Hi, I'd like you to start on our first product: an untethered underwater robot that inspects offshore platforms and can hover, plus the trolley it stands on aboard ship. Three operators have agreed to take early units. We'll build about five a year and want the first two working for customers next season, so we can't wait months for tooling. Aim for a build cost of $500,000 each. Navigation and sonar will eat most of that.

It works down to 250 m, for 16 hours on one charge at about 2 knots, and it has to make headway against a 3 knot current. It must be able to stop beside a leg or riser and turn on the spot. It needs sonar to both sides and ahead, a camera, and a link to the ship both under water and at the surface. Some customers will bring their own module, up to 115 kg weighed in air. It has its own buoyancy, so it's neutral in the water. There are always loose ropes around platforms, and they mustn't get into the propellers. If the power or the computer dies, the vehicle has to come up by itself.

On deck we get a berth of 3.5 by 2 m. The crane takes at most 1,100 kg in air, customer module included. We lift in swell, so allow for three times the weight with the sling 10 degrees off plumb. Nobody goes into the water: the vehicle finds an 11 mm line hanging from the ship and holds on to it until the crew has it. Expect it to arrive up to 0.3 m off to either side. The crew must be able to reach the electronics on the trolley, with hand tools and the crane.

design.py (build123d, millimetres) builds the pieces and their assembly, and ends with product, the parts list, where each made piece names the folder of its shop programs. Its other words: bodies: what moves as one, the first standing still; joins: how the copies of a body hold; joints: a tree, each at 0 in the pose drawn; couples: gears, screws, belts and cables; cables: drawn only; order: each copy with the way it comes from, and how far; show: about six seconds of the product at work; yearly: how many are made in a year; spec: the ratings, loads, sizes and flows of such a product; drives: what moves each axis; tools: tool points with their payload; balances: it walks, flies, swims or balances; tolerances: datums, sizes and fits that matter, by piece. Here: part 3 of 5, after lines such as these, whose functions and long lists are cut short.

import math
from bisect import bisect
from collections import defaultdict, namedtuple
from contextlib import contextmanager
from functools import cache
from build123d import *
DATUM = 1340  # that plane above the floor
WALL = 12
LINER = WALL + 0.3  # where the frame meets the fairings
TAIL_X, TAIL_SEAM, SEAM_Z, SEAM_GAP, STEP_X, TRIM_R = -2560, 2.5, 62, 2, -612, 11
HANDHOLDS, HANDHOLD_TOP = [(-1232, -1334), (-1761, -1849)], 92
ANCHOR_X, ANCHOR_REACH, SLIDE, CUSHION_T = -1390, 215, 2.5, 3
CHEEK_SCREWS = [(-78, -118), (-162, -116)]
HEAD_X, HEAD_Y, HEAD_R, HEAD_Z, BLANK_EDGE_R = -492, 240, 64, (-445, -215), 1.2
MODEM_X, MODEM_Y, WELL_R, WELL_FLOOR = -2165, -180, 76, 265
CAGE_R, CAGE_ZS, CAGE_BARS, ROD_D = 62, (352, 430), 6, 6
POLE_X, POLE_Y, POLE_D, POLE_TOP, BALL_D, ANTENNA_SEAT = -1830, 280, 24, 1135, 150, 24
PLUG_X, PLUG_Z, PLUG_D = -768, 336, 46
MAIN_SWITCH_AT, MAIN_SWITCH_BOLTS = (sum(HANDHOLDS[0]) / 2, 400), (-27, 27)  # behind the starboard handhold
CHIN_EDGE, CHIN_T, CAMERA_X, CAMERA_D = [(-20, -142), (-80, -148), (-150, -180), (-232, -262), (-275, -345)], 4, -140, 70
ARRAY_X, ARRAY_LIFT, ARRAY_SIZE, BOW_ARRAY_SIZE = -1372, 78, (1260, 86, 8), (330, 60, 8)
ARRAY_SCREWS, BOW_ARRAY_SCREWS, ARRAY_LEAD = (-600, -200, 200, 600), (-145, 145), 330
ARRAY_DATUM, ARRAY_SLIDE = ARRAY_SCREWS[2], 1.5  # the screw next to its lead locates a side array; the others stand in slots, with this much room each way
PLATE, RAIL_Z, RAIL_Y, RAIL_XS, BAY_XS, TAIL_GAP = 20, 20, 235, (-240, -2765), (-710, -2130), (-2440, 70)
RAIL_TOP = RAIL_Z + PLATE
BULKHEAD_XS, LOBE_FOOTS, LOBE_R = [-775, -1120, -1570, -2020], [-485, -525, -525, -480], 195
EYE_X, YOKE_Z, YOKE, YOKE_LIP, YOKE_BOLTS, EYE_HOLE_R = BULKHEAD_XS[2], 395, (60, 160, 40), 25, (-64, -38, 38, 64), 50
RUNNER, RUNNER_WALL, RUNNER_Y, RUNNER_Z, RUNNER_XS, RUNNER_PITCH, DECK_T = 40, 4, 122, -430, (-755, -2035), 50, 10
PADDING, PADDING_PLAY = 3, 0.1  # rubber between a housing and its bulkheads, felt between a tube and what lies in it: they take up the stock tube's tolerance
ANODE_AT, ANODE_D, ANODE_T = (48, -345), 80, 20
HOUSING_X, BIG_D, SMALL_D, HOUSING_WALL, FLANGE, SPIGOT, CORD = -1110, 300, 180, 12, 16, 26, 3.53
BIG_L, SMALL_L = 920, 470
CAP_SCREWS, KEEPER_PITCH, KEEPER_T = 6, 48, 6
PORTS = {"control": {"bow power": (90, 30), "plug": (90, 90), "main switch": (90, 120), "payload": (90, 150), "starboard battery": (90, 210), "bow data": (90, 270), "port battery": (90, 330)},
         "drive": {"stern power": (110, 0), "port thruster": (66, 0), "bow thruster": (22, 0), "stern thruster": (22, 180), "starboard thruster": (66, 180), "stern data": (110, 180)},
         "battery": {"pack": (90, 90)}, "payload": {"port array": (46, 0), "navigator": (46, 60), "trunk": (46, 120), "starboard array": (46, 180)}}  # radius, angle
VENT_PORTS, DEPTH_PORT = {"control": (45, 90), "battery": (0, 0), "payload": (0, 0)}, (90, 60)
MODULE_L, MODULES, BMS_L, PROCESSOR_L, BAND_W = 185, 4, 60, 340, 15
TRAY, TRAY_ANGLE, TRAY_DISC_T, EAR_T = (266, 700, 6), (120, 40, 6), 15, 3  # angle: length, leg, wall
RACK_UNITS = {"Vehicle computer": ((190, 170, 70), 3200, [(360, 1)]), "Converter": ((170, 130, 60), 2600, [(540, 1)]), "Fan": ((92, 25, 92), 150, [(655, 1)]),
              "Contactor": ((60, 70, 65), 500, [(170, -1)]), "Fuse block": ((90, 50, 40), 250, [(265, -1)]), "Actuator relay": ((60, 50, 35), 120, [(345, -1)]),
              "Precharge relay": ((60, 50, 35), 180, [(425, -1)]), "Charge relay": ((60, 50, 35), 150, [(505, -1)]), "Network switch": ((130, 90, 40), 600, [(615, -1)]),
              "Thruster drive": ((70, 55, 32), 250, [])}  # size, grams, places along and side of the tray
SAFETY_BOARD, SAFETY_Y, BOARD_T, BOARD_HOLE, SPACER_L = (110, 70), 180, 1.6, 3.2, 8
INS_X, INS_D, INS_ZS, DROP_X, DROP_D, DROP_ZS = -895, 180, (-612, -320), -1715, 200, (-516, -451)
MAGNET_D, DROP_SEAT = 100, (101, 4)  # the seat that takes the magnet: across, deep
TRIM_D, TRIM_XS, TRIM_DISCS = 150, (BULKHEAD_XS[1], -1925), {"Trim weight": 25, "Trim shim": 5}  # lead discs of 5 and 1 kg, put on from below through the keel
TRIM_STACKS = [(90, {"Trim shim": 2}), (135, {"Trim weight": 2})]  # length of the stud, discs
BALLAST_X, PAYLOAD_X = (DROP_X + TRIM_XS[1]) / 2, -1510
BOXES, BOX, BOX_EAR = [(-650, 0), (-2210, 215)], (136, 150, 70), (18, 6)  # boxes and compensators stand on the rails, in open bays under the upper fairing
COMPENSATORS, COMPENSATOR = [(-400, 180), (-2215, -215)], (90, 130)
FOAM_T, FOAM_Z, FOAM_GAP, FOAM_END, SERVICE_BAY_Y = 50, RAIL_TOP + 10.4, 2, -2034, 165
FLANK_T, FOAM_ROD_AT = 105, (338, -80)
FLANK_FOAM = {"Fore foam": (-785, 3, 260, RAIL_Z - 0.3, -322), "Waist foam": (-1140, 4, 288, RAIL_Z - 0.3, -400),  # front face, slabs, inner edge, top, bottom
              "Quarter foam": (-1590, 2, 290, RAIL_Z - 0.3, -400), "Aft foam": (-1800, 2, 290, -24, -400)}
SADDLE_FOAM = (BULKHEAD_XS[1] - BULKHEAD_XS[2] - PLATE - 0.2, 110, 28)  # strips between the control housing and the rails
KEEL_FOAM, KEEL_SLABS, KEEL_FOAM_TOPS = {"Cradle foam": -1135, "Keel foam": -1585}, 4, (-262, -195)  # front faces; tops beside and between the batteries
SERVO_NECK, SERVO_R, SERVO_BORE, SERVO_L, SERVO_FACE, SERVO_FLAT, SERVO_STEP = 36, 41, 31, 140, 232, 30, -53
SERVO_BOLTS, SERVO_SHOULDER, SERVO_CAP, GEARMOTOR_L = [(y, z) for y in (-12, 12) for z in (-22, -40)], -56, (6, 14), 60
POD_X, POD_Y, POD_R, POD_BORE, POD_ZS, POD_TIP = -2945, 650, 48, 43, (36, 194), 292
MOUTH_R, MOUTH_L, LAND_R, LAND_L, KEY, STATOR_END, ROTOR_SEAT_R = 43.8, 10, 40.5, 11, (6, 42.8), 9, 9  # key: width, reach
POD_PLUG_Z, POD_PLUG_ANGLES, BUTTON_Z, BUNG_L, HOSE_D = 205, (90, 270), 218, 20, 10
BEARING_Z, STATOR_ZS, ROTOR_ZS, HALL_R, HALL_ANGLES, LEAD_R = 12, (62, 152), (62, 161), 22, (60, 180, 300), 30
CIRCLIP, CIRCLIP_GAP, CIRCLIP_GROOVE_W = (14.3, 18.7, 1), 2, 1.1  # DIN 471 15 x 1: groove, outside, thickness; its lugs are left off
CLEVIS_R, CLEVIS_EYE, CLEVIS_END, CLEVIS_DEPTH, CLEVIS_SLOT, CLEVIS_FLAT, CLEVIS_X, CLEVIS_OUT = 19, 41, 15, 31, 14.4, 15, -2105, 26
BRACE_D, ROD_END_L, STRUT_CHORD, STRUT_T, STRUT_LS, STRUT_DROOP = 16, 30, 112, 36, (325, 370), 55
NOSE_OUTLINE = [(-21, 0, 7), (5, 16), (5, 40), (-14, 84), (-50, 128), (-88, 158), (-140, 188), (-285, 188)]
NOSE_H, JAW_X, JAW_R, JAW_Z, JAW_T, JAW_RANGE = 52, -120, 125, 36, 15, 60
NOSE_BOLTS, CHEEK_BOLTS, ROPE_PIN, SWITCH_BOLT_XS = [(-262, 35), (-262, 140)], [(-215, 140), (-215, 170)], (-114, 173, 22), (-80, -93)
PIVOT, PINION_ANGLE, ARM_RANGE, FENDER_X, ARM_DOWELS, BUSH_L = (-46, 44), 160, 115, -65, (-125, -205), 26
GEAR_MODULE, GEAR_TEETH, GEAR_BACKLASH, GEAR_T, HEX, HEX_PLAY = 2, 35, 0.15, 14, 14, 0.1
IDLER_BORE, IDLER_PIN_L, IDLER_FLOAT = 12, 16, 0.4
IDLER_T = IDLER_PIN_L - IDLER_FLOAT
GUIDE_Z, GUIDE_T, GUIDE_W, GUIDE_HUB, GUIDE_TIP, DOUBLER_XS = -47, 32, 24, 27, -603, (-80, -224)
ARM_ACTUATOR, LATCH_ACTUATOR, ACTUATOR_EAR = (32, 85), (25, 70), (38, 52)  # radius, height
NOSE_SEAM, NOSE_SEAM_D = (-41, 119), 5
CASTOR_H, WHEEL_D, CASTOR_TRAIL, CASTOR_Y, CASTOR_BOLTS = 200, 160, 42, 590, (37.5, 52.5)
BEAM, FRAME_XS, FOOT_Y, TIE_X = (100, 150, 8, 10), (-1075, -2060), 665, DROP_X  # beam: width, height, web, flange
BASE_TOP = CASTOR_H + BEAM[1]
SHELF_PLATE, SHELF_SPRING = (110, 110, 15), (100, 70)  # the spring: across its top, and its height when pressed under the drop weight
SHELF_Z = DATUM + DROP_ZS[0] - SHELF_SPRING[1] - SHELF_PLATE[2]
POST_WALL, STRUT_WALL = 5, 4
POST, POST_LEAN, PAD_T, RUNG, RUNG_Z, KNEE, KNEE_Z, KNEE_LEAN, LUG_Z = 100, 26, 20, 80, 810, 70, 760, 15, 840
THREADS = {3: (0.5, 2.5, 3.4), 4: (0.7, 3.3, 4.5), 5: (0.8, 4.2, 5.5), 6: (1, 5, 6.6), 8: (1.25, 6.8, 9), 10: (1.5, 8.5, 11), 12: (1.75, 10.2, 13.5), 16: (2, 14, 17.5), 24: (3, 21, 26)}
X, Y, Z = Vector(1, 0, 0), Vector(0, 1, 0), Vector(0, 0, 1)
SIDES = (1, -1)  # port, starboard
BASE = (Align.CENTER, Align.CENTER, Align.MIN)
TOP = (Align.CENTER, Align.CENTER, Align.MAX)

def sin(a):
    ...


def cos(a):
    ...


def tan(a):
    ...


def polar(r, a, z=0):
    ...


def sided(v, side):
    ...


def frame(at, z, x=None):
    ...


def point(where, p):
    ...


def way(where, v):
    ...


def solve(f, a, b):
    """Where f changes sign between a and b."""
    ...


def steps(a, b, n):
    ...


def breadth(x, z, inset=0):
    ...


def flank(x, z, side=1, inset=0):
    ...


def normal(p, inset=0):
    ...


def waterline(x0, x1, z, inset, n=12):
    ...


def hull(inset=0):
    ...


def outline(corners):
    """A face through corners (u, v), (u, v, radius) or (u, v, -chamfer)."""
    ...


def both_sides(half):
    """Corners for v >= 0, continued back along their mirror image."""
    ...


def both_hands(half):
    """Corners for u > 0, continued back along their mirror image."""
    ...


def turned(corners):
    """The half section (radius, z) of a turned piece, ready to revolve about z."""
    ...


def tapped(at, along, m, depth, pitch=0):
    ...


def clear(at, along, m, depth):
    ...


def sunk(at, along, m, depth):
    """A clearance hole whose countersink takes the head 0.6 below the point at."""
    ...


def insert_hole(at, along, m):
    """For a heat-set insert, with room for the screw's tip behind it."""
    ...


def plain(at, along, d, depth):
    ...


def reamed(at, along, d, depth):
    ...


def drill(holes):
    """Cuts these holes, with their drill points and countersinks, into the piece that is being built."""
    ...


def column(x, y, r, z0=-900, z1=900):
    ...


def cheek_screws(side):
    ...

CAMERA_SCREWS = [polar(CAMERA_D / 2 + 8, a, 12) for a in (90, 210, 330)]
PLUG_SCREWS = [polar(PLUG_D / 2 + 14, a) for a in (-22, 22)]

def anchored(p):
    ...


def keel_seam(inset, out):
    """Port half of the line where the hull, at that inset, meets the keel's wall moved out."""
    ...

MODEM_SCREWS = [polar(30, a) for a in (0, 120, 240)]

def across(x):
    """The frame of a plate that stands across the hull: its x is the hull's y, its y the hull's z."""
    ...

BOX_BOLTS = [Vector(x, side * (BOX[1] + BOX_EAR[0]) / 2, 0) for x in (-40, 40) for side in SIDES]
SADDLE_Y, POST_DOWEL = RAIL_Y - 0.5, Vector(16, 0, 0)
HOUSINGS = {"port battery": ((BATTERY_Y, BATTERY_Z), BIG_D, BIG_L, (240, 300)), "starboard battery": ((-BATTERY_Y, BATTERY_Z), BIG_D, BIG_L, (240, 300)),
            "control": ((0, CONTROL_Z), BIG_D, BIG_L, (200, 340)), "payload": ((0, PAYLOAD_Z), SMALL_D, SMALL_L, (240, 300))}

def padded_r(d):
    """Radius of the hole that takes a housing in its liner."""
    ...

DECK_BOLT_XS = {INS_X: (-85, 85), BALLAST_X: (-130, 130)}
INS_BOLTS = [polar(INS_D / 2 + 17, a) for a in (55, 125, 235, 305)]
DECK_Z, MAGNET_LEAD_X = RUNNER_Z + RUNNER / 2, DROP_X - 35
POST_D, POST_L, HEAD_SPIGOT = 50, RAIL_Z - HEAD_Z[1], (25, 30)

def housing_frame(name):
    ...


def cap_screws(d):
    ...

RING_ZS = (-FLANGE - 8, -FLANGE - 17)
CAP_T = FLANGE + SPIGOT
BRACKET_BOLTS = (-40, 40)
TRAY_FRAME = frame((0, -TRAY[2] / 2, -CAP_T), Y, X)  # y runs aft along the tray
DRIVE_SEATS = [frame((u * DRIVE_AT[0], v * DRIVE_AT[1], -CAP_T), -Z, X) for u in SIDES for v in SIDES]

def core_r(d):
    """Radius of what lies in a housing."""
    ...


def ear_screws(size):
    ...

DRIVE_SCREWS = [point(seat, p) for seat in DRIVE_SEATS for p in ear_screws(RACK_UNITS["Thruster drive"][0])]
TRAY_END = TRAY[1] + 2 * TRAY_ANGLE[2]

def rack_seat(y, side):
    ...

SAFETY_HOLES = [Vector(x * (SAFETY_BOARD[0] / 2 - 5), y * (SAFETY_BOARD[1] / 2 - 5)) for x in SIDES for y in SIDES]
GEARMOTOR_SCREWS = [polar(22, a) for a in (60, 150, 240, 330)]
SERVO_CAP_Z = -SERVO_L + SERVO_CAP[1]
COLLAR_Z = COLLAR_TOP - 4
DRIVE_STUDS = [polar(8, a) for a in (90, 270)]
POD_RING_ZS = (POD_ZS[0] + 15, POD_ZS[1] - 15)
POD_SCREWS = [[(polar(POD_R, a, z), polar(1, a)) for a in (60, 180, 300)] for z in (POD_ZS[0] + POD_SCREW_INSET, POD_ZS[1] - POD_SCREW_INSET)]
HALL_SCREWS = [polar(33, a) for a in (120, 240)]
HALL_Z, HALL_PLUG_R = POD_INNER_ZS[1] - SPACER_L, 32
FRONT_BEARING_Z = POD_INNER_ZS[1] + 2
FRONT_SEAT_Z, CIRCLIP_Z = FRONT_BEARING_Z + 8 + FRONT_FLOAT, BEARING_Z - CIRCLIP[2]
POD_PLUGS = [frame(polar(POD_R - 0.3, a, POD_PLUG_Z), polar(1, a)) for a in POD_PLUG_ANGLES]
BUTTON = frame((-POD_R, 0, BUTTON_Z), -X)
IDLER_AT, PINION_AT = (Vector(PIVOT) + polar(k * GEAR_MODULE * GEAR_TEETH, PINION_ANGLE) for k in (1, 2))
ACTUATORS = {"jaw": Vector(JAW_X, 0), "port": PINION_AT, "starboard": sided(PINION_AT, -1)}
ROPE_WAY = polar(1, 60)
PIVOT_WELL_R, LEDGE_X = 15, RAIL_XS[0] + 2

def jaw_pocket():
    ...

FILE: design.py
def nose_holes():
    holes = [reamed((JAW_X, 0, NOSE_H), -Z, 14, NOSE_H + 2), *(tapped((x, 0, 0), Z, 5, 11) for x in SWITCH_BOLT_XS)]
    holes += [tapped(p + (-r, 0, NOSE_H), -Z, 5, 12) for p in ACTUATORS.values() for r in ACTUATOR_EAR]
    for side in SIDES:
        holes += [reamed(sided(p, side) + Z * NOSE_H, -Z, 20, NOSE_H + 2) for p in (PIVOT, PINION_AT)] + [clear((x, side * y, NOSE_H), -Z, 8, NOSE_H + 1) for x, y in CHEEK_BOLTS]
        holes += [tapped((x, side * y, RAIL_Z), -Z, 8, RAIL_Z + 3) for x, y in NOSE_BOLTS]
        holes += [tapped(sided(IDLER_AT, side), Z, 10, 19), tapped(sided(ROPE_PIN, side), -sided(ROPE_WAY, side), 12, 22)]
        holes += [plain(sided(NOSE_SEAM, side) + Z * NOSE_H, -Z, NOSE_SEAM_D, NOSE_H + 2)]  # leaves a seam down its face
    return holes


def make_nose_block():
    with BuildPart() as block:
        extrude(outline(both_sides(NOSE_OUTLINE)), amount=NOSE_H)
        with Locations((LEDGE_X, 0, RAIL_Z)):
            Box(100, 500, 100, align=(Align.MAX, Align.CENTER, Align.MIN), mode=Mode.SUBTRACT)
        extrude(jaw_pocket(), amount=NOSE_H, mode=Mode.SUBTRACT)
        add([column(PIVOT[0], side * PIVOT[1], PIVOT_WELL_R, z0=BUSH_L - 1) for side in SIDES], mode=Mode.SUBTRACT)
        drill(nose_holes())
    return block.part


def hexagon(turn=0, play=HEX_PLAY):
    return Face(Wire.make_polygon([polar((HEX + play) / 2 / cos(30), turn + a) for a in range(0, 360, 60)]))


def make_jaw():
    with BuildPart() as jaw:
        with BuildSketch():
            with BuildLine():
                hook = CenterArc((0, 0), JAW_R, -6, 20)
                inside = CenterArc((0, 0), JAW_R - 8, -6, 11)
                hub = CenterArc((0, 0), 16, 95, 190)
                Line(hook @ 0, inside @ 0)
                Polyline(inside @ 1, (85, 9), hub @ 1)
                Line(hook @ 1, hub @ 0)
            make_face()
            add(hexagon(), mode=Mode.SUBTRACT)
        extrude(amount=JAW_T)
    return jaw.part


def spur_gear(bore, width):
    pitch_r = GEAR_MODULE * GEAR_TEETH / 2
    base_r, root_r, tip_r = pitch_r * cos(20), pitch_r - 1.25 * GEAR_MODULE, pitch_r + GEAR_MODULE

    def half_tooth(r):
        lean = math.acos(min(base_r / r, 1))
        return math.degrees((math.pi * GEAR_MODULE / 2 - GEAR_BACKLASH) / 2 / pitch_r + tan(20) - math.radians(20) - math.tan(lean) + lean)
    with BuildPart() as gear:
        with BuildSketch():
            with BuildLine():
                for k in range(GEAR_TEETH):
                    a, pitch = 360 * k / GEAR_TEETH, 360 / GEAR_TEETH
                    for way in SIDES:
                        ThreePointArc([polar(r, a + way * half_tooth(r)) for r in (root_r, pitch_r, tip_r)])
                    Line(polar(tip_r, a - half_tooth(tip_r)), polar(tip_r, a + half_tooth(tip_r)))
                    Line(polar(root_r, a + half_tooth(root_r)), polar(root_r, a + pitch - half_tooth(root_r)))
            make_face()
            add(bore, mode=Mode.SUBTRACT)
        extrude(amount=width)
    return gear.part


def make_arm_gear():
    return spur_gear(hexagon(), GEAR_T)


def make_idler_gear():
    return spur_gear(Face(Wire.make_circle(IDLER_BORE / 2)), IDLER_T)


THRUST_T = 0.8


def make_thrust_washer():
    """A load on an open arm's tip is taken between this face and the pivot's head, and doesn't bend the pivot."""
    with BuildPart() as washer:
        Cylinder(31, THRUST_T, align=BASE)
        Hole(9.2)
    return washer.part


PIVOT_SCREW = tapped(Z * (GUIDE_Z + 0.5), Z, 8, 16)


def make_arm_pivot():
    with BuildPart() as pin:
        revolve(turned([(0, BUSH_L + 5), (12, BUSH_L + 5, -0.5), (12, BUSH_L), (8.97, BUSH_L), (8.97, -1), (0, -1)]))
        extrude(Pos(0, 0, -1) * hexagon(play=0), amount=GUIDE_Z + 1.5)
        drill([PIVOT_SCREW])
    return pin.part


def dowel_spots():
    return [flank(x, GUIDE_Z - GUIDE_T / 2, 1, 11) for x in ARM_DOWELS]


FENDER_AT = flank(FENDER_X, GUIDE_Z + GUIDE_T / 2, 1, GUIDE_W / 2 + 2)


def guide_holes(top):
    """The blades lie from z = 0 to GUIDE_T."""
    return [plain((p.X, p.Y, GUIDE_T), -Z, 8.1, GUIDE_T + 1) for p in dowel_spots()] + [tapped((FENDER_AT.X, FENDER_AT.Y, GUIDE_T), -Z, 6, GUIDE_T + 3)] * top


def make_guide_arm():
    """The port arm as it lies folded, flush with the hull. Swung out, its outer face runs without a step into the notch."""
    z, (px, py) = GUIDE_Z + GUIDE_T / 2, PIVOT
    xs = [px + GUIDE_HUB + (GUIDE_TIP - px - GUIDE_HUB) * t**2 for t in steps(0, 1, 12)]
    with BuildPart() as arm:
        with BuildSketch():
            with BuildLine():
                outer = Spline([(x, breadth(x, z)) for x in xs])
                inner = Spline([*waterline(GUIDE_TIP, -130, z, GUIDE_W + 0.5, 8), (px - GUIDE_HUB - 6, py + 58), (px - GUIDE_HUB, py)])
                Line(outer @ 1, inner @ 0)
                ThreePointArc(inner @ 1, (px, py - GUIDE_HUB), outer @ 0)
            make_face()
            with Locations(PIVOT):  # bears on three flats of the pivot's hexagon
                add(outline([(*tuple(polar(HEX + HEX_PLAY, PINION_ANGLE + a))[:2], 4.5) for a in (90, 210, 330)]), mode=Mode.SUBTRACT)
        extrude(amount=GUIDE_T)
        drill(guide_holes(True))
    return arm.part


def make_arm_doubler():
    """Thickens a guide arm's root."""
    z, (fore, aft) = GUIDE_Z - GUIDE_T / 2, DOUBLER_XS
    with BuildPart() as doubler:
        with BuildSketch():
            with BuildLine():
                outer = Spline(waterline(fore, aft, z, 0, 6))
                inner = Spline(waterline(fore - 22, aft, z, GUIDE_W + 4, 6))
                Line(outer @ 0, inner @ 0)
                Line(outer @ 1, inner @ 1)
            make_face()
        extrude(amount=GUIDE_T)
        drill(guide_holes(False))
    return doubler.part


FENDER = (22, GUIDE_T - 7)
FENDER_BORE = clear((0, 0, 0), -Z, 6, GUIDE_T)


def make_arm_fender():
    with BuildPart() as fender:
        Cylinder(FENDER[0] / 2, FENDER[1], align=TOP)
        drill([FENDER_BORE])
    return fender.part


def cheek_holes(side):
    return [insert_hole((x, side * y, 0), -Z, 8) for x, y in CHEEK_BOLTS] + [insert_hole(p - n * (LINER + 0.2), -n, 6) for p, n in cheek_screws(side)]


def cheek(side):
    """Hangs from the nose block, and backs the lower fairing under the guide arm."""
    (x, y0), (_, y1) = CHEEK_BOLTS
    with BuildPart() as shoe:
        with Locations((x - 15, side * 150, CHEEK_SCREWS[0][1])):
            Box(175, 160, 32, align=(Align.MIN, Align.CENTER, Align.CENTER))
        add(hull(LINER), mode=Mode.INTERSECT)
        with Locations((x, side * (y0 + y1) / 2, 0)):
            Box(26, y1 - y0 + 26, -CHEEK_SCREWS[0][1], align=TOP)
        drill(cheek_holes(side))
    return shoe.part


def make_port_cheek():
    return cheek(1)


def make_starboard_cheek():
    return cheek(-1)


# ---------------------------------------------------------------- trolley

def beam_section():
    width, height, web, flange = BEAM
    return both_hands([(width / 2, 0), (width / 2, flange), (web / 2, flange), (web / 2, height - flange), (width / 2, height - flange), (width / 2, height)])


def beam(length, holes=()):
    with BuildPart() as bar:
        extrude(Plane.YZ * outline(beam_section()), amount=length / 2, both=True)
        drill(holes)
    return bar.part


CROSS_L, SILL_L, TIE_L = 2 * (FOOT_Y + 60), FRAME_XS[0] - FRAME_XS[1] - BEAM[0], 2 * FOOT_Y - BEAM[0]
CASTOR_HOLES = [Vector(u * CASTOR_BOLTS[1], v * CASTOR_BOLTS[0]) for u in SIDES for v in SIDES]
CROSS_HOLES = [clear(p + X * side * CASTOR_Y, Z, 10, BEAM[3] + 1) for side in SIDES for p in CASTOR_HOLES]


def make_cross_beam():
    return beam(CROSS_L, CROSS_HOLES)


def make_sill():
    return beam(SILL_L)


def make_tie():
    return beam(TIE_L)


def post_frame(x, side):
    """z runs up a post from the middle of its foot."""
    return frame((x, side * FOOT_Y, BASE_TOP), (0, -side * sin(POST_LEAN), cos(POST_LEAN)), X * side)


@cache
def post_top(x, side):
    """Length of a post, and the way out of its top cut, which lies parallel to the hull."""
    where = Pos(0, 0, -DATUM) * post_frame(x, side)
    length = solve(lambda t: breadth(x, (p := point(where, Z * t)).Z, 1 - PAD_T) - abs(p.Y), 500, 950)
    return round(length, 1), -way(where.inverse(), normal(point(where, Z * length), 1 - PAD_T))


def square_tube(size, wall, first, last):
    """Sawn between two planes: (z, way out of the cut)."""
    with BuildPart() as tube:
        with BuildSketch(Plane.XY.offset(first[0] - size)):
            RectangleRounded(size, size, wall)
            Rectangle(size - 2 * wall, size - 2 * wall, mode=Mode.SUBTRACT)
        extrude(amount=last[0] - first[0] + 2 * size)
        for z, out in (first, last):
            split(bisect_by=Plane(Z * z, z_dir=out), keep=Keep.BOTTOM)
    return tube.part


def post_cuts(x, side):
    return (0, way(post_frame(x, side).inverse(), -Z)), post_top(x, side)


def make_fore_post_port():
    return square_tube(POST, POST_WALL, *post_cuts(FRAME_XS[0], 1))


def make_fore_post_starboard():
    return square_tube(POST, POST_WALL, *post_cuts(FRAME_XS[0], -1))


def make_aft_post_port():
    return square_tube(POST, POST_WALL, *post_cuts(FRAME_XS[1], 1))


def make_aft_post_starboard():
    return square_tube(POST, POST_WALL, *post_cuts(FRAME_XS[1], -1))


RUNG_CUTS = (0, -Z), (FRAME_XS[0] - FRAME_XS[1] - POST, Z)
KNEE_CUTS = (0, Vector(0, sin(KNEE_LEAN), -cos(KNEE_LEAN))), ((KNEE_Z - BASE_TOP) / cos(KNEE_LEAN), Vector(0, cos(KNEE_LEAN + POST_LEAN), sin(KNEE_LEAN + POST_LEAN)))


def knee_frame(x, side):
    y = FOOT_Y - POST / 2 / cos(POST_LEAN) - (KNEE_Z - BASE_TOP) * (tan(POST_LEAN) + tan(KNEE_LEAN))
    return frame((x, side * y, BASE_TOP), (0, side * sin(KNEE_LEAN), cos(KNEE_LEAN)), X * side)


def make_rung():
    return square_tube(RUNG, STRUT_WALL, *RUNG_CUTS)


def make_knee():
    return square_tube(KNEE, STRUT_WALL, *KNEE_CUTS)


def make_lug():
    """Takes a lashing; its straight edge is welded to a post."""
    with BuildPart() as lug:
        with BuildSketch():
            add(outline([(0, -48), (112, -48, 46), (112, 48, 46), (0, 48)]))
            with Locations((64, 0)):
                Circle(22, mode=Mode.SUBTRACT)
        extrude(amount=4, both=True)
    return lug.part


def make_shelf_post():
    return square_tube(KNEE, STRUT_WALL, (0, -Z), (SHELF_Z - BASE_TOP, Z))


SHELF_HOLE = tapped((0, 0, SHELF_PLATE[2]), -Z, 12, SHELF_PLATE[2] + 3)


def make_shelf_plate():
    with BuildPart() as plate:
        Box(*SHELF_PLATE, align=BASE)
        drill([SHELF_HOLE])
    return plate.part


def make_pad():
    with BuildPart() as pad:
        with BuildSketch():
            RectangleRounded(POST + 10, POST + 14, 6)
        extrude(amount=PAD_T)
    return pad.part


# ---------------------------------------------------------------- standard parts

HEADS = {3: (5.5, 2.5), 4: (7, 3), 5: (8.5, 4), 6: (10, 5), 8: (13, 6), 10: (16, 8)}  # across the head, and its key
NUTS = {10: (16, 8.4), 12: (18, 10.8), 16: (24, 14.8), 24: (36, 21.5)}  # across flats, height
WASHER_T, END_WASHER_T, BONDED_SEAL_T = 1.6, 4, 1
CUSHIONS = {6: (6.4, 19), 8: (8.4, 22)}
BUTTONS = {5: (9.5, 2.75), 6: (10.5, 3.3), 8: (14, 4.4)}  # across the head, high
WASHERS = {"Washer M10": (10.5, 20, 2), "Washer M12": (13, 24, 2.5), "Wide washer": (10.5, 30, 2.5)}


def key_socket(across_flats, z, depth):
    extrude(Pos(0, 0, z) * Face(Wire.make_polygon([polar(across_flats / 2 / cos(30), a) for a in range(0, 360, 60)])), amount=-depth, mode=Mode.SUBTRACT)

@cache
def make_socket_screw(m, length):
    head, key = HEADS[m]
    with BuildPart() as screw:
        revolve(turned([(0, m), (head / 2, m), (head / 2, 0), (m / 2, 0), (m / 2, -length), (0, -length)]))
        key_socket(key, m, 0.55 * m)
    return screw.part


@cache
def make_sunk_screw(m, length):
    with BuildPart() as screw:
        revolve(turned([(0, 0), (1.12 * m, 0), (m / 2, -0.62 * m), (m / 2, -length), (0, -length)]))
        key_socket(0.63 * m, 0, 0.44 * m)
    return screw.part


@cache
def make_button_screw(m, length):
    head, high = BUTTONS[m]
    with BuildPart() as screw:
        revolve(turned([(0, high), (0.42 * head, high, 0.8 * high), (head / 2, 0.15 * high), (head / 2, 0), (m / 2, 0), (m / 2, -length), (0, -length)]))
        key_socket(0.63 * m, high, 0.35 * m)
    return screw.part


@cache
def make_hex_bolt(m, length):
    with BuildPart() as bolt:
        with BuildSketch():
            RegularPolygon(NUTS[m][0] / 2, 6, major_radius=False)
        extrude(amount=0.64 * m)
        Cylinder(m / 2, length, align=TOP)
    return bolt.part


@cache
def make_nut(m, collar=0, thin=False):
    across_flats, height = NUTS[m][0], m / 2 if thin else NUTS[m][1]
    with BuildPart() as nut:
        with BuildSketch():
            RegularPolygon(across_flats / 2, 6, major_radius=False)
        extrude(amount=height)
        Cylinder(0.47 * across_flats, height + collar, align=BASE)
        Hole(m / 2)
    return nut.part


@cache
def make_ring(bore, outside, height, flange=None):
    """Washers, spacers, seals, collars, bearing rings and bushes. A flange (across, thick) lies under z = 0."""
    with BuildPart() as ring:
        Cylinder(outside / 2, height, align=BASE)
        if flange:
            Cylinder(flange[0] / 2, flange[1], align=TOP)
        Hole(bore / 2)
    return ring.part


def make_circlip():
    with BuildPart() as clip:
        add(make_ring(*CIRCLIP))
        Box(CIRCLIP[1], CIRCLIP_GAP, CIRCLIP[2], align=(Align.MIN, Align.CENTER, Align.MIN), mode=Mode.SUBTRACT)
    return clip.part


@cache
def make_set_screw(m, length):
    with BuildPart() as screw:
        revolve(turned([(0, 0), (m / 2, 0), (m / 2, -length, -m / 6), (0, -length)]))
        key_socket(m / 2, 0, m / 2)
    return screw.part


COLLAR_D, COLLAR_L = 28, 12
COLLAR_HOLES = [tapped((COLLAR_D / 2, 0, COLLAR_L / 2), -X, 6, 7)]


def make_brace_collar():
    with BuildPart() as collar:
        Cylinder(COLLAR_D / 2, COLLAR_L, align=BASE)
        Hole(BRACE_D / 2 + 0.02)
        drill(COLLAR_HOLES)
    return collar.part


@cache
def make_insert(m, length):
    with BuildPart() as insert:
        Cylinder(m / 2 + 0.5, length, align=TOP)
        Hole(m / 2)
    return insert.part


@cache
def make_pin(d, length, align=BASE):
    with BuildPart() as pin:
        Cylinder(d / 2, length, align=align)
    return pin.part


@cache
def make_o_ring(bore, cord):
    with BuildPart() as ring:
        Torus((bore + cord) / 2, cord / 2)
    return ring.part


HOSE_FLOOR, HOSE_END_L = 7, 21


def make_hose_end():
    with BuildPart() as end:
        revolve(turned([(3, -9), (5, -9), (5, 0), (6.9, 0), (6.9, 5), (6.5, 5), (6.5, HOSE_END_L), (HOSE_D / 2 + 0.1, HOSE_END_L), (HOSE_D / 2 + 0.1, HOSE_FLOOR), (3, HOSE_FLOOR)]))
    return end.part


CONNECTOR_H, CONNECTOR_STUD = 48, 13


def make_connector():
    """A wet-mate bulkhead socket with its plug and locking sleeve; M16 x 1.5."""
    with BuildPart() as connector:
        revolve(turned([(0, -CONNECTOR_STUD), (8, -CONNECTOR_STUD), (8, 0), (12.5, 0), (12.5, 8), (10, 8), (10, 12), (15, 12), (15, 36, -1), (11, 36), (9, CONNECTOR_H), (0, CONNECTOR_H)]))
    return connector.part


def make_shoulder_screw(d, length, head, m, thread):
    """It seats on z = 0; head: across and high."""
    with BuildPart() as screw:
        revolve(turned([(0, length + head[1]), (head[0] / 2, length + head[1], -1), (head[0] / 2, length), (d / 2 - 0.02, length), (d / 2 - 0.02, 0), (m / 2, 0), (m / 2, -thread), (0, -thread)]))
        key_socket(d / 2, length + head[1], 5)
    return screw.part


def make_relief_valve():
    with BuildPart() as valve:
        revolve(turned([(0, -CONNECTOR_STUD), (8, -CONNECTOR_STUD), (8, 0), (12, 0), (12, 8), (10, 8), (10, 20, -2), (0, 20)]))
    return valve.part


def make_rod_end():
    """Its shank runs along z, its bore along y."""
    with BuildPart() as end:
        with Locations(Rot(90, 0, 0)):
            Cylinder(14, 10.5)
            Cylinder(7, 14)
        Cylinder(5, ROD_END_L + 18, align=BASE)
        with Locations(Rot(90, 0, 0)):
            Cylinder(5, 20, mode=Mode.SUBTRACT)
    return end.part


# ---------------------------------------------------------------- bought units

def threads(holes):
    """The tapped holes of a bought unit, as the product lists them."""
    return [{"male": False, "d": h.tap, "pitch": h.pitch or THREADS[h.tap][0], "from": listed(h.at), "to": listed(h.at + h.along * h.tap_depth)} for h in holes]


def stud(m, z0, z1, pitch=0):
    return [{"male": True, "d": m, "pitch": pitch or THREADS[m][0], "from": [0, 0, z0], "to": [0, 0, z1]}]


def listed(v):
    return [round(c, 5) for c in v]


def make_module(d, length):
    """A round unit that is threaded on a housing's tie rod."""
    with BuildPart() as module:
        Cylinder(core_r(d), length, align=TOP)
        chamfer(module.edges().filter_by(GeomType.CIRCLE), 3)
        Hole(6.5)
    return module.part


def make_band(d):
    return make_ring(2 * core_r(d) + PADDING_PLAY, 2 * (core_r(d) + PADDING - PADDING_PLAY), BAND_W)


def make_liner(d):
    return make_ring(2 * (padded_r(d) - PADDING), 2 * padded_r(d) - PADDING_PLAY, PLATE)


def make_rack_unit(name):
    size = RACK_UNITS[name][0]
    with BuildPart() as unit:
        Box(*size, align=BASE)
        fillet(unit.edges().filter_by(Axis.Z), 3)
        if name == "Fan":
            with Locations([Pos(0, 0, size[2] / 2) * Rot(90, 0, 0) * Pos(polar(26, a)) for a in range(45, 360, 90)]):
                Cylinder(16, size[1], mode=Mode.SUBTRACT)
        Box(size[0] + 28, size[1] - 10, EAR_T, align=BASE)
        drill([clear(p, -Z, 4, EAR_T + 1) for p in ear_screws(size)])
    return unit.part


def make_leak_probe():
    with BuildPart() as probe:
        Box(24, 12, 4, align=BASE)
    return probe.part


DEPTH_SENSOR_H = 34


def make_depth_sensor():
    with BuildPart() as sensor:
        revolve(turned([(0, -CONNECTOR_STUD), (8, -CONNECTOR_STUD), (8, 0), (12, 0), (12, 8), (11, 8), (11, DEPTH_SENSOR_H, -2), (2, DEPTH_SENSOR_H), (2, DEPTH_SENSOR_H - 6), (0, DEPTH_SENSOR_H - 6)]))
    return sensor.part


def make_main_switch():
    """On z = 0, with its knob toward -y."""
    z = (SEAM_Z + SEAM_GAP + HANDHOLD_TOP) / 2 - RAIL_TOP
    with BuildPart() as switch:
        Box(72, 36, 6, align=BASE)
        Box(36, 36, z + 18, align=BASE)
        with Locations(Pos(0, 0, z) * Rot(90, 0, 0)):
            Cylinder(11, 36, align=BASE)
            Box(6, 22, 46, align=BASE)
        drill([clear((x, 0, 6), -Z, 6, 7) for x in MAIN_SWITCH_BOLTS])
    return switch.part


def make_navigator():
    """Inertial unit on a four-beam Doppler log; its flange lies on z = 0."""
    low, high = (z - DECK_Z - DECK_T for z in INS_ZS)
    with BuildPart() as unit:
        revolve(turned([(0, high + 25), (11, high + 25), (11, high), (INS_D / 2, high, -4), (INS_D / 2, 10), (INS_D / 2, 0), (INS_D / 2, low + 22), (18, low), (0, low)]))
        with BuildSketch():
            Circle(INS_D / 2 + 26)
            Rectangle(INS_D + 20, 300, mode=Mode.INTERSECT)
            with Locations([(d, side * RUNNER_Y) for d in DECK_BOLT_XS[INS_X] for side in SIDES]):
                Circle(6, mode=Mode.SUBTRACT)
        extrude(amount=10)
        with PolarLocations(0, 4, 45):
            with Locations(Pos(54, 0, low + 13) * Rot(0, -17, 0)):
                Cylinder(29, 8)
        drill([clear(p + Z * 10, -Z, 6, 11) for p in INS_BOLTS])
    return unit.part


MAGNET_H = DECK_Z - DROP_ZS[1] + DROP_SEAT[1]
MAGNET_HOLES = [tapped((0, 0, 0), -Z, 10, MAGNET_H)]


def make_holding_magnet():
    with BuildPart() as magnet:
        Cylinder(MAGNET_D / 2, MAGNET_H, align=TOP)
        drill(MAGNET_HOLES)
    return magnet.part


def make_anode():
    with BuildPart() as anode:
        revolve(turned([(4.5, 0), (ANODE_D / 2, 0), (ANODE_D / 2, ANODE_T, 8), (4.5, ANODE_T)]))
    return anode.part


POD_ANODE_L = 24


def make_pod_anode():
    with BuildPart() as anode:
        revolve(turned([(0, -18), (6, -18), (6, 0), (CLEVIS_R, 0), (CLEVIS_R - 4, POD_ANODE_L, 12), (0, POD_ANODE_L)]))
    return anode.part


def make_button_anode():
    with BuildPart() as anode:
        revolve(turned([(0, -12), (4, -12), (4, 0), (13, 0), (13, 14, 8), (0, 14)]))
    return anode.part


BOX_PORTS = [[Vector(x, y, BOX[2] + 18) for y in (-54, -18, 18, 54)] for x in (-48, -16, 16, 48)]


def make_junction_box():
    with BuildPart() as box:
        Box(*BOX, align=BASE)
        fillet(box.edges().filter_by(Axis.Z), 10)
        Box(BOX[0] - 30, BOX[1] + 2 * BOX_EAR[0], BOX_EAR[1], align=BASE)
        with Locations([p for row in BOX_PORTS for p in row]):
            Cylinder(11, 18, align=TOP)
        drill([clear(p + Z * BOX_EAR[1], -Z, 6, BOX_EAR[1] + 1) for p in BOX_BOLTS])
    return box.part


def make_compensator():
    d, h = COMPENSATOR
    with BuildPart() as unit:
        revolve(turned([(0, -16), (4, -16), (4, 0), (d / 2 - 4, 0), (d / 2 - 4, h / 2), (d / 2, h / 2), (d / 2, h / 2 + 14), (d / 2 - 4, h / 2 + 14), (d / 2 - 4, h - 15, 10), (7, h - 15), (7, h), (0, h)]))
    return unit.part


HEAD_HOLES = [tapped((0, HEAD_SPIGOT[0] / 2, HEAD_SPIGOT[1] / 2), -Y, 6, HEAD_SPIGOT[0])]


def make_homing_head():
    """A ribbed can with a bolted foot; its spigot goes into the post."""
    spigot, h, r = HEAD_SPIGOT[0] / 2 - 0.05, HEAD_Z[1] - HEAD_Z[0], HEAD_R
    with BuildPart() as head:
        revolve(turned([(0, HEAD_SPIGOT[1]), (spigot, HEAD_SPIGOT[1], -1), (spigot, 0), (r, 0, -3), (r, 62 - h, 12), (r - 9, 36 - h), (r - 9, 26 - h), (r - 2, 26 - h),
                        (r - 2, 12 - h, -2), (r - 16, 12 - h), (r - 22, -h), (0, -h)]))
        with PolarLocations(r - 7, 8):
            with Locations((0, 0, 26 - h)):
                Cylinder(3.5, 6, align=BASE)
        with PolarLocations(r, 8, 22.5):
            with Locations((0, 0, 72 - h)):
                Box(6, 16, 70, align=BASE, mode=Mode.SUBTRACT)
        drill(HEAD_HOLES)
    return head.part


def make_camera():
    r = CAMERA_D / 2
    with BuildPart() as camera:
        revolve(turned([(0, -85), (r, -85, -4), (r, 8), (r + 14, 8), (r + 14, 12), (r - 3, 12), (r - 3, 42, -3), (r - 9, 42), (r - 9, 39), (0, 39)]))
        drill([clear(p, -Z, 4, 5) for p in CAMERA_SCREWS])
    return camera.part


MODEM_HOLES = [tapped(p, Z, 6, 14) for p in MODEM_SCREWS]


def make_modem():
    with BuildPart() as modem:
        revolve(turned([(0, 0), (38, 0), (38, 70, -2), (33, 70), (33, CAGE_ZS[1] - WELL_FLOOR - 8, 10), (0, CAGE_ZS[1] - WELL_FLOOR - 8)]))
        drill(MODEM_HOLES)
    return modem.part


ANTENNA_HOLES = [tapped(Z * -BALL_D / 2, Z, 24, ANTENNA_SEAT)]


def make_antenna():
    with BuildPart() as ball:
        Sphere(BALL_D / 2)
        Cylinder(BALL_D / 2 + 1, 4)
        add(column(0, 0, POLE_D / 2, z1=ANTENNA_SEAT - BALL_D / 2), mode=Mode.SUBTRACT)
    return ball.part


PLUG_EAR_Z = -WALL - 1.2
PLUG_HOLES = [tapped(p + Z * PLUG_EAR_Z, -Z, 4, 11) for p in PLUG_SCREWS]


def make_shorting_plug():
    with BuildPart() as plug:
        revolve(turned([(0, 0), (PLUG_D / 2, 0, -1.5), (PLUG_D / 2, -40), (8, -48), (0, -48)]))
        with Locations((0, 0, PLUG_EAR_Z)):
            Box(46, 40, 10, align=(Align.MIN, Align.CENTER, Align.MAX))
        drill(PLUG_HOLES)
    return plug.part


ARRAY_SINK = 2.24 * 6 + 1.2  # takes an M6 countersunk head 0.6 below the face


def array(size, screws, lead, slots=()):
    with BuildPart() as strip:
        with BuildSketch():
            RectangleRounded(*size[:2], 12)
        extrude(amount=size[2])
        chamfer(strip.edges().group_by(Axis.Z)[-1], 2)
        with Locations((lead, 0, 0)):
            Cylinder(9, 26, align=TOP)
        drill([sunk((x, 0, size[2]), -Z, 6, size[2] + 1) for x in screws])
        for x in slots:
            with BuildSketch(Plane((x, 0, size[2]))) as mouth:
                SlotCenterToCenter(2 * ARRAY_SLIDE, ARRAY_SINK)
            extrude(mouth.sketch, amount=(THREADS[6][2] - ARRAY_SINK) / 2, taper=45, mode=Mode.SUBTRACT)
            with BuildSketch(Plane((x, 0, 0))) as slot:
                SlotCenterToCenter(2 * ARRAY_SLIDE, THREADS[6][2])
            extrude(slot.sketch, amount=size[2], mode=Mode.SUBTRACT)
    return strip.part


def make_side_array():
    return array(ARRAY_SIZE, [ARRAY_DATUM], ARRAY_LEAD, [x for x in ARRAY_SCREWS if x != ARRAY_DATUM])


def make_bow_array():
    return array(BOW_ARRAY_SIZE, BOW_ARRAY_SCREWS, 0)


PROBE_STUD = 26


def make_probe():
    with BuildPart() as probe:
        revolve(turned([(0, PROBE_STUD), (8, PROBE_STUD), (8, 0), (15, 0), (15, -45), (2, -125), (0, -125)]))
    return probe.part


def make_keel_trim():
    """A rubber bead that covers the joint of keel and hull; its ends meet at the heel."""
    *half, heel = keel_seam(-6.5, 7.4)
    half.append(heel + Y)
    spots = [sided(p, -1) for p in half[:0:-1]] + half
    headings = [b - a for a, b in zip([spots[0], *spots], [*spots[1:], spots[-1]])]
    rings = [Edge.make_circle(7.5, Plane(p, x_dir=Z.cross(ahead), z_dir=ahead)) for p, ahead in zip(spots, headings)]
    with BuildPart() as trim:
        add(Solid(Shell([Face(Wire(rings[0])), *map(Face.make_surface_from_curves, rings, rings[1:]), Face(Wire(rings[-1]))])), clean=False)
    return trim.part


def make_stator():
    with BuildPart() as stator:
        (z0, z1), r, end = STATOR_ZS, POD_BORE - 0.03, STATOR_END
        revolve(turned([(27, z0), (38, z0, 4), (38, z0 + end), (r, z0 + end), (r, z1 - end), (38, z1 - end), (38, z1, 4), (27, z1), (26, z1 - end), (26, z0 + end)]))
        with Locations((KEY[1] - 0.2, 0, z0 + end)):
            Box(8, KEY[0] - 0.1, 6, align=(Align.MAX, Align.CENTER, Align.MAX))
    return stator.part


def make_rotor():
    with BuildPart() as rotor:
        revolve(turned([(ROTOR_SEAT_R + 0.02, ROTOR_ZS[0]), (25, ROTOR_ZS[0], -1), (25, ROTOR_ZS[1], -1), (ROTOR_SEAT_R + 0.02, ROTOR_ZS[1])]))
    return rotor.part


GEARMOTOR_HOLES = [tapped(p + Z * SERVO_CAP_Z, Z, 4, 12) for p in GEARMOTOR_SCREWS]
GEARMOTOR_TOP = SERVO_CAP_Z + GEARMOTOR_L


def make_gearmotor():
    with BuildPart() as case:
        revolve(turned([(0, SERVO_CAP_Z), (SERVO_BORE - 1, SERVO_CAP_Z, -1), (SERVO_BORE - 1, GEARMOTOR_TOP, -1), (10.05, GEARMOTOR_TOP), (10.05, GEARMOTOR_TOP - 15), (0, GEARMOTOR_TOP - 15)]))
        drill(GEARMOTOR_HOLES)
    return case.part


def make_gearmotor_output():
    with BuildPart() as output:
        revolve(turned([(0, GEARMOTOR_TOP - 14.9), (10, GEARMOTOR_TOP - 14.9), (10, GEARMOTOR_TOP + 0.2), (16, GEARMOTOR_TOP + 0.2), (16, COLLAR_Z), (0, COLLAR_Z)]))
        with Locations([p + Z * COLLAR_Z for p in DRIVE_STUDS]):
            Cylinder(2.5, 7, align=BASE)
    return output.part


PINION_Z = -1.2 - GEAR_T
ACTUATOR_REACH = NOSE_H - PINION_Z - 0.5
ACTUATOR_HOLES = [tapped(-Z * ACTUATOR_REACH, Z, 8, 15)]


def make_actuator(radius, height):
    with BuildPart() as case:
        revolve(turned([(10.05, 0), (radius, 0), (radius, height, 3), (0, height), (0, 20), (10.05, 20)]))
        with Locations((5 - radius, 0, 0)):
            Box(ACTUATOR_EAR[1] - radius + 12, 18, 6, align=(Align.MAX, Align.CENTER, Align.MIN))
        drill([clear((-r, 0, 6), -Z, 5, 7) for r in ACTUATOR_EAR])
    return case.part


def make_actuator_shaft():
    """Its journal runs in a bush in the nose block, next to the pinion."""
    z = PINION_Z + GEAR_T - NOSE_H
    with BuildPart() as shaft:
        revolve(turned([(0, 19.9), (10, 19.9), (10, 0.3), (8.97, 0.3), (8.97, z), (0, z)]))
        extrude(Pos(0, 0, z) * hexagon(play=0), amount=-ACTUATOR_REACH - z)
        drill(ACTUATOR_HOLES)
    return shaft.part


def make_latch_shaft():
    """Its end runs in a bush under the jaw."""
    z = JAW_Z + 0.3 - NOSE_H
    with BuildPart() as shaft:
        with Locations((0, 0, 0.3)):
            Cylinder(10, 19.6, align=BASE)
        extrude(Pos(0, 0, 0.3) * hexagon(play=0), amount=z - 0.3)
        revolve(turned([(0, z), (5.97, z), (5.97, z - 17, -1), (0, z - 17)]))
    return shaft.part


SWITCH_XS, SWITCH_Z, SWITCH_FOOT = (-10, -72), GUIDE_Z + GUIDE_T / 2, 8


def make_line_switch():
    """The line, home in the notch, presses its plunger in by 4.5 of its 8 mm; it trips at 1.5."""
    front, back = SWITCH_XS
    with BuildPart() as switch:
        revolve(Pos(0, 0, SWITCH_Z) * outline([(front, 0), (front, 7, 2), (front - 10, 7), (front - 10, 8), (back, 8), (back, 0)]), axis=Axis((0, 0, SWITCH_Z), X))
        extrude(Plane.XZ * outline([(back + 10, 0), (back - 28, 0), (back - 28, -SWITCH_FOOT), (back, -SWITCH_FOOT), (back, SWITCH_Z), (back + 10, SWITCH_Z)]), amount=6, both=True)
        drill([clear((x, 0, 0), -Z, 5, SWITCH_FOOT + 1) for x in SWITCH_BOLT_XS])
    return switch.part


AXLE = Pos(-CASTOR_TRAIL, 0, WHEEL_D / 2 - CASTOR_H) * Rot(90, 0, 0)
CASTOR_PLATE = 6


def make_shelf_spring():
    """A coil between two plates, as it stands pressed under the drop weight."""
    across_it, high = SHELF_SPRING
    with BuildPart() as spring:
        revolve(turned([(0, -14), (6, -14), (6, 0), (45, 0), (45, 5), (30, 5), (30, high - 6), (across_it / 2, high - 6), (across_it / 2, high), (0, high)]))
    return spring.part


def make_castor_fork():
    with BuildPart() as fork:
        with BuildSketch():
            RectangleRounded(2 * CASTOR_BOLTS[1] + 28, 2 * CASTOR_BOLTS[0] + 32, 8)
            with Locations(CASTOR_HOLES):
                Circle(5.5, mode=Mode.SUBTRACT)
        extrude(amount=-CASTOR_PLATE)
        Cylinder(36, 34, align=TOP)
        z = AXLE.position.Z
        extrude(Plane.XZ * outline([(26, -32), (-34, -32), (-CASTOR_TRAIL - 18, z - 16, 14), (-CASTOR_TRAIL + 12, z - 16, 14)]), amount=31, both=True)
        with Locations((0, 0, -36)):
            Box(200, 53, 200, align=TOP, mode=Mode.SUBTRACT)
        with Locations(AXLE):
            Cylinder(9, 74)
    return fork.part


def make_castor_wheel():
    r = WHEEL_D / 2
    half = [(9.1, 26), (20, 26), (20, 10), (r - 26, 10), (r - 24, 23), (r, 23, 9)]
    with BuildPart() as wheel:
        revolve(turned(both_sides(half)))
    return wheel.part


# ---------------------------------------------------------------- assembly: each call places copies and notes the step that brings them in

PLACES, BODIES, JOINS, ORDERS = defaultdict(list), defaultdict(list), [], [[]]
AFLOAT = Pos(0, 0, DATUM)
HERE = Location()
HAND = {1: "port", -1: "starboard"}


def place(name, where, body="hull"):
    PLACES[name].append(where if body == "trolley" else AFLOAT * where)
    copy = f"{name}-{len(PLACES[name])}"
    BODIES["hull" if body == "trolley" else body].append(copy)
    return copy


def put(copies, out, travel):
    ORDERS[-1].append({"put": copies, "from": listed(out), "travel": travel} if ORDERS[-1] else {"put": copies})


def fit(name, wheres, by=Z, travel=120, body="hull", to=None, how="glue"):
    """Brings copies in, each along its own axis by; to is the copy that they are joined to."""
    rows = defaultdict(list)
    for where in wheres if isinstance(wheres, list) else [wheres]:
        rows[tuple(listed(way(where, by)))].append(place(name, where, body))
    for out, copies in rows.items():
        put(copies, out, travel)
    copies = [c for row in rows.values() for c in row]
    JOINS.extend([c, to, how] for c in copies if to)
    return copies if isinstance(wheres, list) else copies[0]


def fit_unit(parts, out, travel=120):
    """The fixed and the moving part of one bought unit: name, place, body."""
    copies = [place(*part) for part in parts]
    put(copies, out, travel)
    return copies


@contextmanager
def group(name, out, travel):
    ORDERS.append([])
    yield
    built = ORDERS.pop()
    ORDERS[-1].append({"group": name, "steps": built})
    put(["@" + name], out, travel)


def screws(kind, m, length, spots, where=HERE, body="hull"):
    """Screws whose heads bear at these (point, way out) of a frame."""
    return fit(f"{kind} M{m}x{length}", [where * frame(Vector(p) - Vector(n) * 0.6 * (kind == "Sunk screw"), n) for p, n in spots], travel=length + 6, body=body)


def washed(m, length, spots):
    """Screws from below, on washers, where their heads would bear on plastics."""
    fit(f"Washer M{m}", [frame(p, -Z) for p in spots], travel=20)
    screws("Socket screw", m, length, [(p - Z * WASHER_T, -Z) for p in spots])


def skin_screws(m, sunk_length, spots):
    screws("Sunk screw", m, sunk_length, [(p, n) for p, n in spots if anchored(p)])
    sliding = [(p, n) for p, n in spots if not anchored(p)]
    fit(f"Cushioned washer M{m}", [frame(p - n * 0.2, n) for p, n in sliding], travel=20)
    screws("Button screw", m, 30, [(p + n * (CUSHION_T - 0.2), n) for p, n in sliding])


def inserts(holes, piece):
    """Melts an insert into each of these holes of a printed piece."""
    for h in holes:
        m = round(h.d - 1)
        fit(f"Insert M{m}x{2 * m}", frame(h.at, -h.along), travel=2 * m + 2, to=piece, how="press")


def from_above(m, length, spots, z=RAIL_TOP):
    return screws("Socket screw", m, length, [((p[0], p[1], z), Z) for p in map(tuple, spots)])


def mirrored(spots):
    return [(p[0], side * p[1]) for side in SIDES for p in map(tuple, spots)]


def turned_over(side, z):
    """Where a port piece lies on that side; the starboard one is turned over about the height z."""
    return HERE if side > 0 else Pos(0, 0, 2 * z) * Rot(180, 0, 0)


def tighten(m, wheres, travel=40, washer=None):
    """A washer and a lock nut on a rod."""
    washer = washer or f"Washer M{m}"
    fit(washer, wheres, travel=travel)
    fit(f"Lock nut M{m}", [where * Pos(0, 0, WASHERS[washer][2]) for where in wheres], travel=travel)


def fit_cap(name, where, d):
    cap = fit(name, where)
    for z in RING_ZS:
        fit(f"O-ring {d}", where * Pos(0, 0, z), -Z, 50)
    return cap


def leak_probe(d):
    """Low on the inside of a front cap."""
    return frame((0, 23 - d / 2, -CAP_T), -Z, X)


def build_rack(where):
    fit("Tray angle", where * Rot(0, 180, 0), Y)
    screws("Socket screw", 6, 16, [((x, TRAY_ANGLE[2], -25), Y) for x in BRACKET_BOLTS], where)
    with group("rack", way(where, Z), 200):
        fit("Tray", where)
        with group("tray end", way(where, Y), 80):
            fit("Tray angle", where * Pos(0, TRAY_END, 0) * Rot(180, 0, 0))
            end = where * frame((0, TRAY_END, TRAY[2] / 2), Y, X)
            disc = fit("Tray disc", end)
            fit(f"Felt band {BIG_D}", end, travel=30, to=disc)
            screws("Socket screw", 6, 20, [((x, TRAY_END - TRAY_ANGLE[2], -25), -Y) for x in BRACKET_BOLTS], where)
        screws("Socket screw", 6, 12, [((x, TRAY_END - 25, TRAY[2]), Z) for x in BRACKET_BOLTS], where)
        for name, (size, _, seats) in RACK_UNITS.items():
            fit(name, [where * rack_seat(*seat) for seat in seats])
            screws("Socket screw", 4, 8, [(point(rack_seat(*seat), p), Z * seat[1]) for seat in seats for p in ear_screws(size)], where)
        board = where * Pos(0, SAFETY_Y, TRAY[2])
        fit("Board spacer", [board * Pos(p) for p in SAFETY_HOLES])
        fit("Safety board", board * Pos(0, 0, SPACER_L))
        screws("Socket screw", 3, 16, [(p + Z * (SPACER_L + BOARD_T), Z) for p in SAFETY_HOLES], board)
    screws("Socket screw", 6, 12, [((x, 25, TRAY[2]), Z) for x in BRACKET_BOLTS], where)


STACK_GAP = 10
STACKS = {"battery": (850, [*[("Battery module", MODULE_L)] * MODULES, ("Battery monitor", BMS_L)]), "payload": (390, [("Sonar processor", PROCESSOR_L)])}  # tie rod, units


def build_stack(kind, where, d):
    """On the blind cap, so that the front cap comes off alone and bares the fuse and the plugs; the units then slide out forward, one by one."""
    (rod, units), z = STACKS[kind], -CAP_T - STACK_GAP
    fit(f"Tie rod M12x{rod}", where * Pos(0, 0, 20 - CAP_T), -Z, 40)
    fit("Rod sleeve", where * Pos(0, 0, z), -Z, rod)
    for unit, long in units:
        copy = fit(unit, where * Pos(0, 0, z), -Z, rod)
        for share in (0.5,) if len(units) > 1 else (0.15, 0.85):
            fit(f"Felt band {d}", where * Pos(0, 0, z - share * long - BAND_W / 2), -Z, rod, to=copy)
        z -= long
    tighten(12, [where * Pos(0, 0, z) * Rot(180, 0, 0)], 60)


def aft_frame(name):
    return housing_frame(name) * Pos(0, 0, -HOUSINGS[name][2]) * Rot(180, 0, 0)


def build_housing(name, out, travel):
    _, d, length, _ = HOUSINGS[name]
    kind, front, back = name.split()[-1], housing_frame(name), aft_frame(name)

    def front_cap():
        cap = fit_cap(kind.capitalize() + " cap", front, d)
        fit("Connector", [front * Pos(polar(*port)) for port in PORTS[kind].values()])
        fit("Relief valve", front * Pos(polar(*VENT_PORTS[kind])))
        fit("Leak probe", front * leak_probe(d), to=cap)

    def drive_cap():
        fit_cap("Drive cap", back, d)
        fit("Connector", [back * Pos(polar(*port)) for port in PORTS["drive"].values()])
        fit("Thruster drive", [back * seat for seat in DRIVE_SEATS])
        screws("Socket screw", 4, 12, [(p, -Z) for p in DRIVE_SCREWS], back)
    first, last = (back, front) if kind in STACKS else (front, back)
    with group(name + " housing", out, travel):
        if kind in STACKS:
            fit_cap("Blind cap" if d == BIG_D else "Payload blind cap", back, d)
            build_stack(kind, back, d)
        else:
            front_cap()
            fit("Depth sensor", front * Pos(polar(*DEPTH_PORT)))
            build_rack(front * TRAY_FRAME)
        fit("Housing tube" if d == BIG_D else "Payload tube", front, Z if kind in STACKS else -Z, length)
        screws("Socket screw", 5, 30, [(p, Z) for p in cap_screws(d)], first)
        with group(name + " last cap", way(last, Z), 100):
            front_cap() if kind in STACKS else drive_cap()
        screws("Socket screw", 5, 30, [(p, Z) for p in cap_screws(d)], last)


BOW_FACE_X = BULKHEAD_XS[0] + PLATE / 2
FOAM_SLEEVE_XS = [BULKHEAD_XS[1] + PLATE / 2, FLANK_FOAM["Waist foam"][0], FLANK_FOAM["Quarter foam"][0]]  # their aft ends
TRIM_SEATS = [frame((TRIM_XS[0], 0, LOBE_FOOTS[1]), -Z), frame((TRIM_XS[1], 0, DECK_Z), -Z)]

def build_keel_frame():
    runners = fit("Runner", [Pos(0, side * RUNNER_Y, RUNNER_Z) for side in SIDES])

    def stand(k, name):
        x = BULKHEAD_XS[k]
        plate = fit(name, across(x), Y, 200)
        screws("Socket screw", 8, 16, [((x, side * RUNNER_Y, DECK_Z - RUNNER_WALL), -Z) for side in SIDES])
        for housing, (at, d, length, _) in HOUSINGS.items():
            if housing == "control" and k:
                fit("Saddle liner", across(x) * Pos(at) * Rot(0, 0, 180), -Y, 200, to=plate)
            elif HOUSING_X - length < x < HOUSING_X:
                fit(f"Liner {d}", across(x) * Pos(*at, -PLATE / 2), travel=30, to=plate)
        return plate

    stand(1, "Keeper bulkhead")
    middle = stand(2, "Lift bulkhead")
    build_housing("payload", -X, SMALL_L + 150)
    stand(3, "Aft bulkhead")
    fit("Ballast deck", Pos(BALLAST_X, 0, DECK_Z), travel=500)
    magnet = fit("Holding magnet", Pos(DROP_X, 0, DECK_Z), -Z)
    from_above(10, 25, [(DROP_X, 0)], DECK_Z + DECK_T)
    for seat, (length, _) in zip(TRIM_SEATS, TRIM_STACKS):
        fit(f"Trim rod M10x{length}", seat * Pos(0, 0, length - 2 * DECK_T), travel=40)
    fit("Nut M10", Pos(TRIM_XS[1], 0, DECK_Z + DECK_T), travel=20)
    for name, x in KEEL_FOAM.items():
        for k in range(KEEL_SLABS):
            fit(name, across(x - (k + 0.5) * FLANK_T), Y, 500, to=runners[0])
    for side in SIDES:
        build_housing(HAND[side] + " battery", -X, BIG_L + 150)
    strip = Vector(SADDLE_FOAM[0] + PLATE + 0.2, 2 * (SADDLE_Y - FOAM_GAP) - SADDLE_FOAM[1], 0) / 2
    fit("Saddle foam", [Pos(EYE_X + u * strip.X, v * strip.Y, FOAM_Z - 0.2) for u in SIDES for v in SIDES], to=middle)
    build_housing("control", Z, 200)
    keepers = [housing_frame(name) * Rot(0, 0, a) * Pos(d / 2, 0) for name, (_, d, _, angles) in HOUSINGS.items() for a in angles]
    fit("Keeper", keepers)
    screws("Socket screw", 8, 20, [(point(where, (side * KEEPER_PITCH / 2, 0, KEEPER_T)), X) for where in keepers for side in SIDES])
    stand(0, "Bow bulkhead")

    fit("Navigator deck", Pos(INS_X, 0, DECK_Z), travel=700)
    screws("Socket screw", 8, 14, [((x + d, side * RUNNER_Y, DECK_Z - RUNNER_WALL), -Z) for x, ds in DECK_BOLT_XS.items() for d in ds for side in SIDES])
    fit("Navigator", Pos(INS_X, 0, DECK_Z + DECK_T), travel=900)
    from_above(6, 20, [p + X * INS_X for p in INS_BOLTS], DECK_Z + DECK_T + 10)
    for k, out in ((0, X), (3, -X)):
        spots = [Vector(BULKHEAD_XS[k], side * ANODE_AT[0], ANODE_AT[1]) + out * PLATE / 2 for side in SIDES]
        fit("Anode", [frame(p, out) for p in spots])
        screws("Socket screw", 8, 35, [(p + out * ANODE_T, out) for p in spots])

    for side in SIDES:
        for name, (x, count, *_) in list(FLANK_FOAM.items())[::-1]:
            slab = None
            for k in range(count):
                slab = fit(name, across(x - (k + 0.5) * FLANK_T) * Rot(0, 90 - 90 * side, 0), X, 300, to=slab)
        at = Vector(0, side * FOAM_ROD_AT[0], FOAM_ROD_AT[1])
        fit("Foam sleeve", [frame(at + X * x, X, side * Y) for x in FOAM_SLEEVE_XS], X, 300)
        fit("Foam rod M10x1300", frame(at + X * (BOW_FACE_X + 18), X), travel=1310)
        tighten(10, [frame(at + X * BOW_FACE_X, X), frame(at + X * (BULKHEAD_XS[3] - PLATE / 2), -X)])
    return magnet


def build_motor(name, where):
    """A thruster's pod. Returns its shaft and its nose."""
    bell = fit("Rear bell", where)
    fit("Shaft seal", where, -Z, to=bell, how="press")
    fit("Pod O-ring", where * Pos(0, 0, POD_RING_ZS[0]))
    with group(name + " rotor", way(where, Z), 200):  # the bearings are pressed on by their inner rings; the pair slides into the bell on retaining compound, and the front one floats
        shaft = fit("Thruster shaft", where, body=name)
        rotor = fit("Rotor", where, travel=150, body=name, to=shaft)
        for size, z, out in ((6001, FRONT_BEARING_Z, Z), (6002, BEARING_Z + 9, -Z), (6002, BEARING_Z, -Z)):
            seat = where * Pos(0, 0, z)
            outer, inner = fit_unit([(f"Bearing {size} outer", seat), (f"Bearing {size} inner", seat, name)], way(where, out))
            JOINS.extend([[inner, shaft, "press"], *[[outer, bell, "glue"]] * (size == 6002)])
        fit("Shaft circlip", where * Pos(0, 0, CIRCLIP_Z), -Z, body=name)
    with group(name + " can", way(where, Z), 200):
        tube = fit("Pod tube", where)
        stator = fit("Stator", where, travel=150, to=tube)
    screws("Sunk screw", 4, 12, [(p + n * 0.5, n) for p, n in POD_SCREWS[0]], where)
    with group(name + " nose", way(where, Z), 100):
        nose = fit("Pod nose", where)
        fit("Pod O-ring", where * Pos(0, 0, POD_RING_ZS[1]), -Z)
        fit("Board spacer", [where * Pos(p + Z * HALL_Z) for p in HALL_SCREWS], -Z)
        fit("Hall board", where * Pos(0, 0, HALL_Z) * Rot(180, 0, 0))
        screws("Socket screw", 3, 16, [(p + Z * (HALL_Z - BOARD_T), -Z) for p in HALL_SCREWS], where)
    screws("Sunk screw", 4, 12, [(p + n * 0.5, n) for p, n in POD_SCREWS[1]], where)
    fit("Oil plug", [where * seat for seat in POD_PLUGS], travel=20)
    fit("Button anode", where * BUTTON, travel=25)
    DRIVES[name] = (stator, rotor)
    return shaft, nose


DRIVES = {}
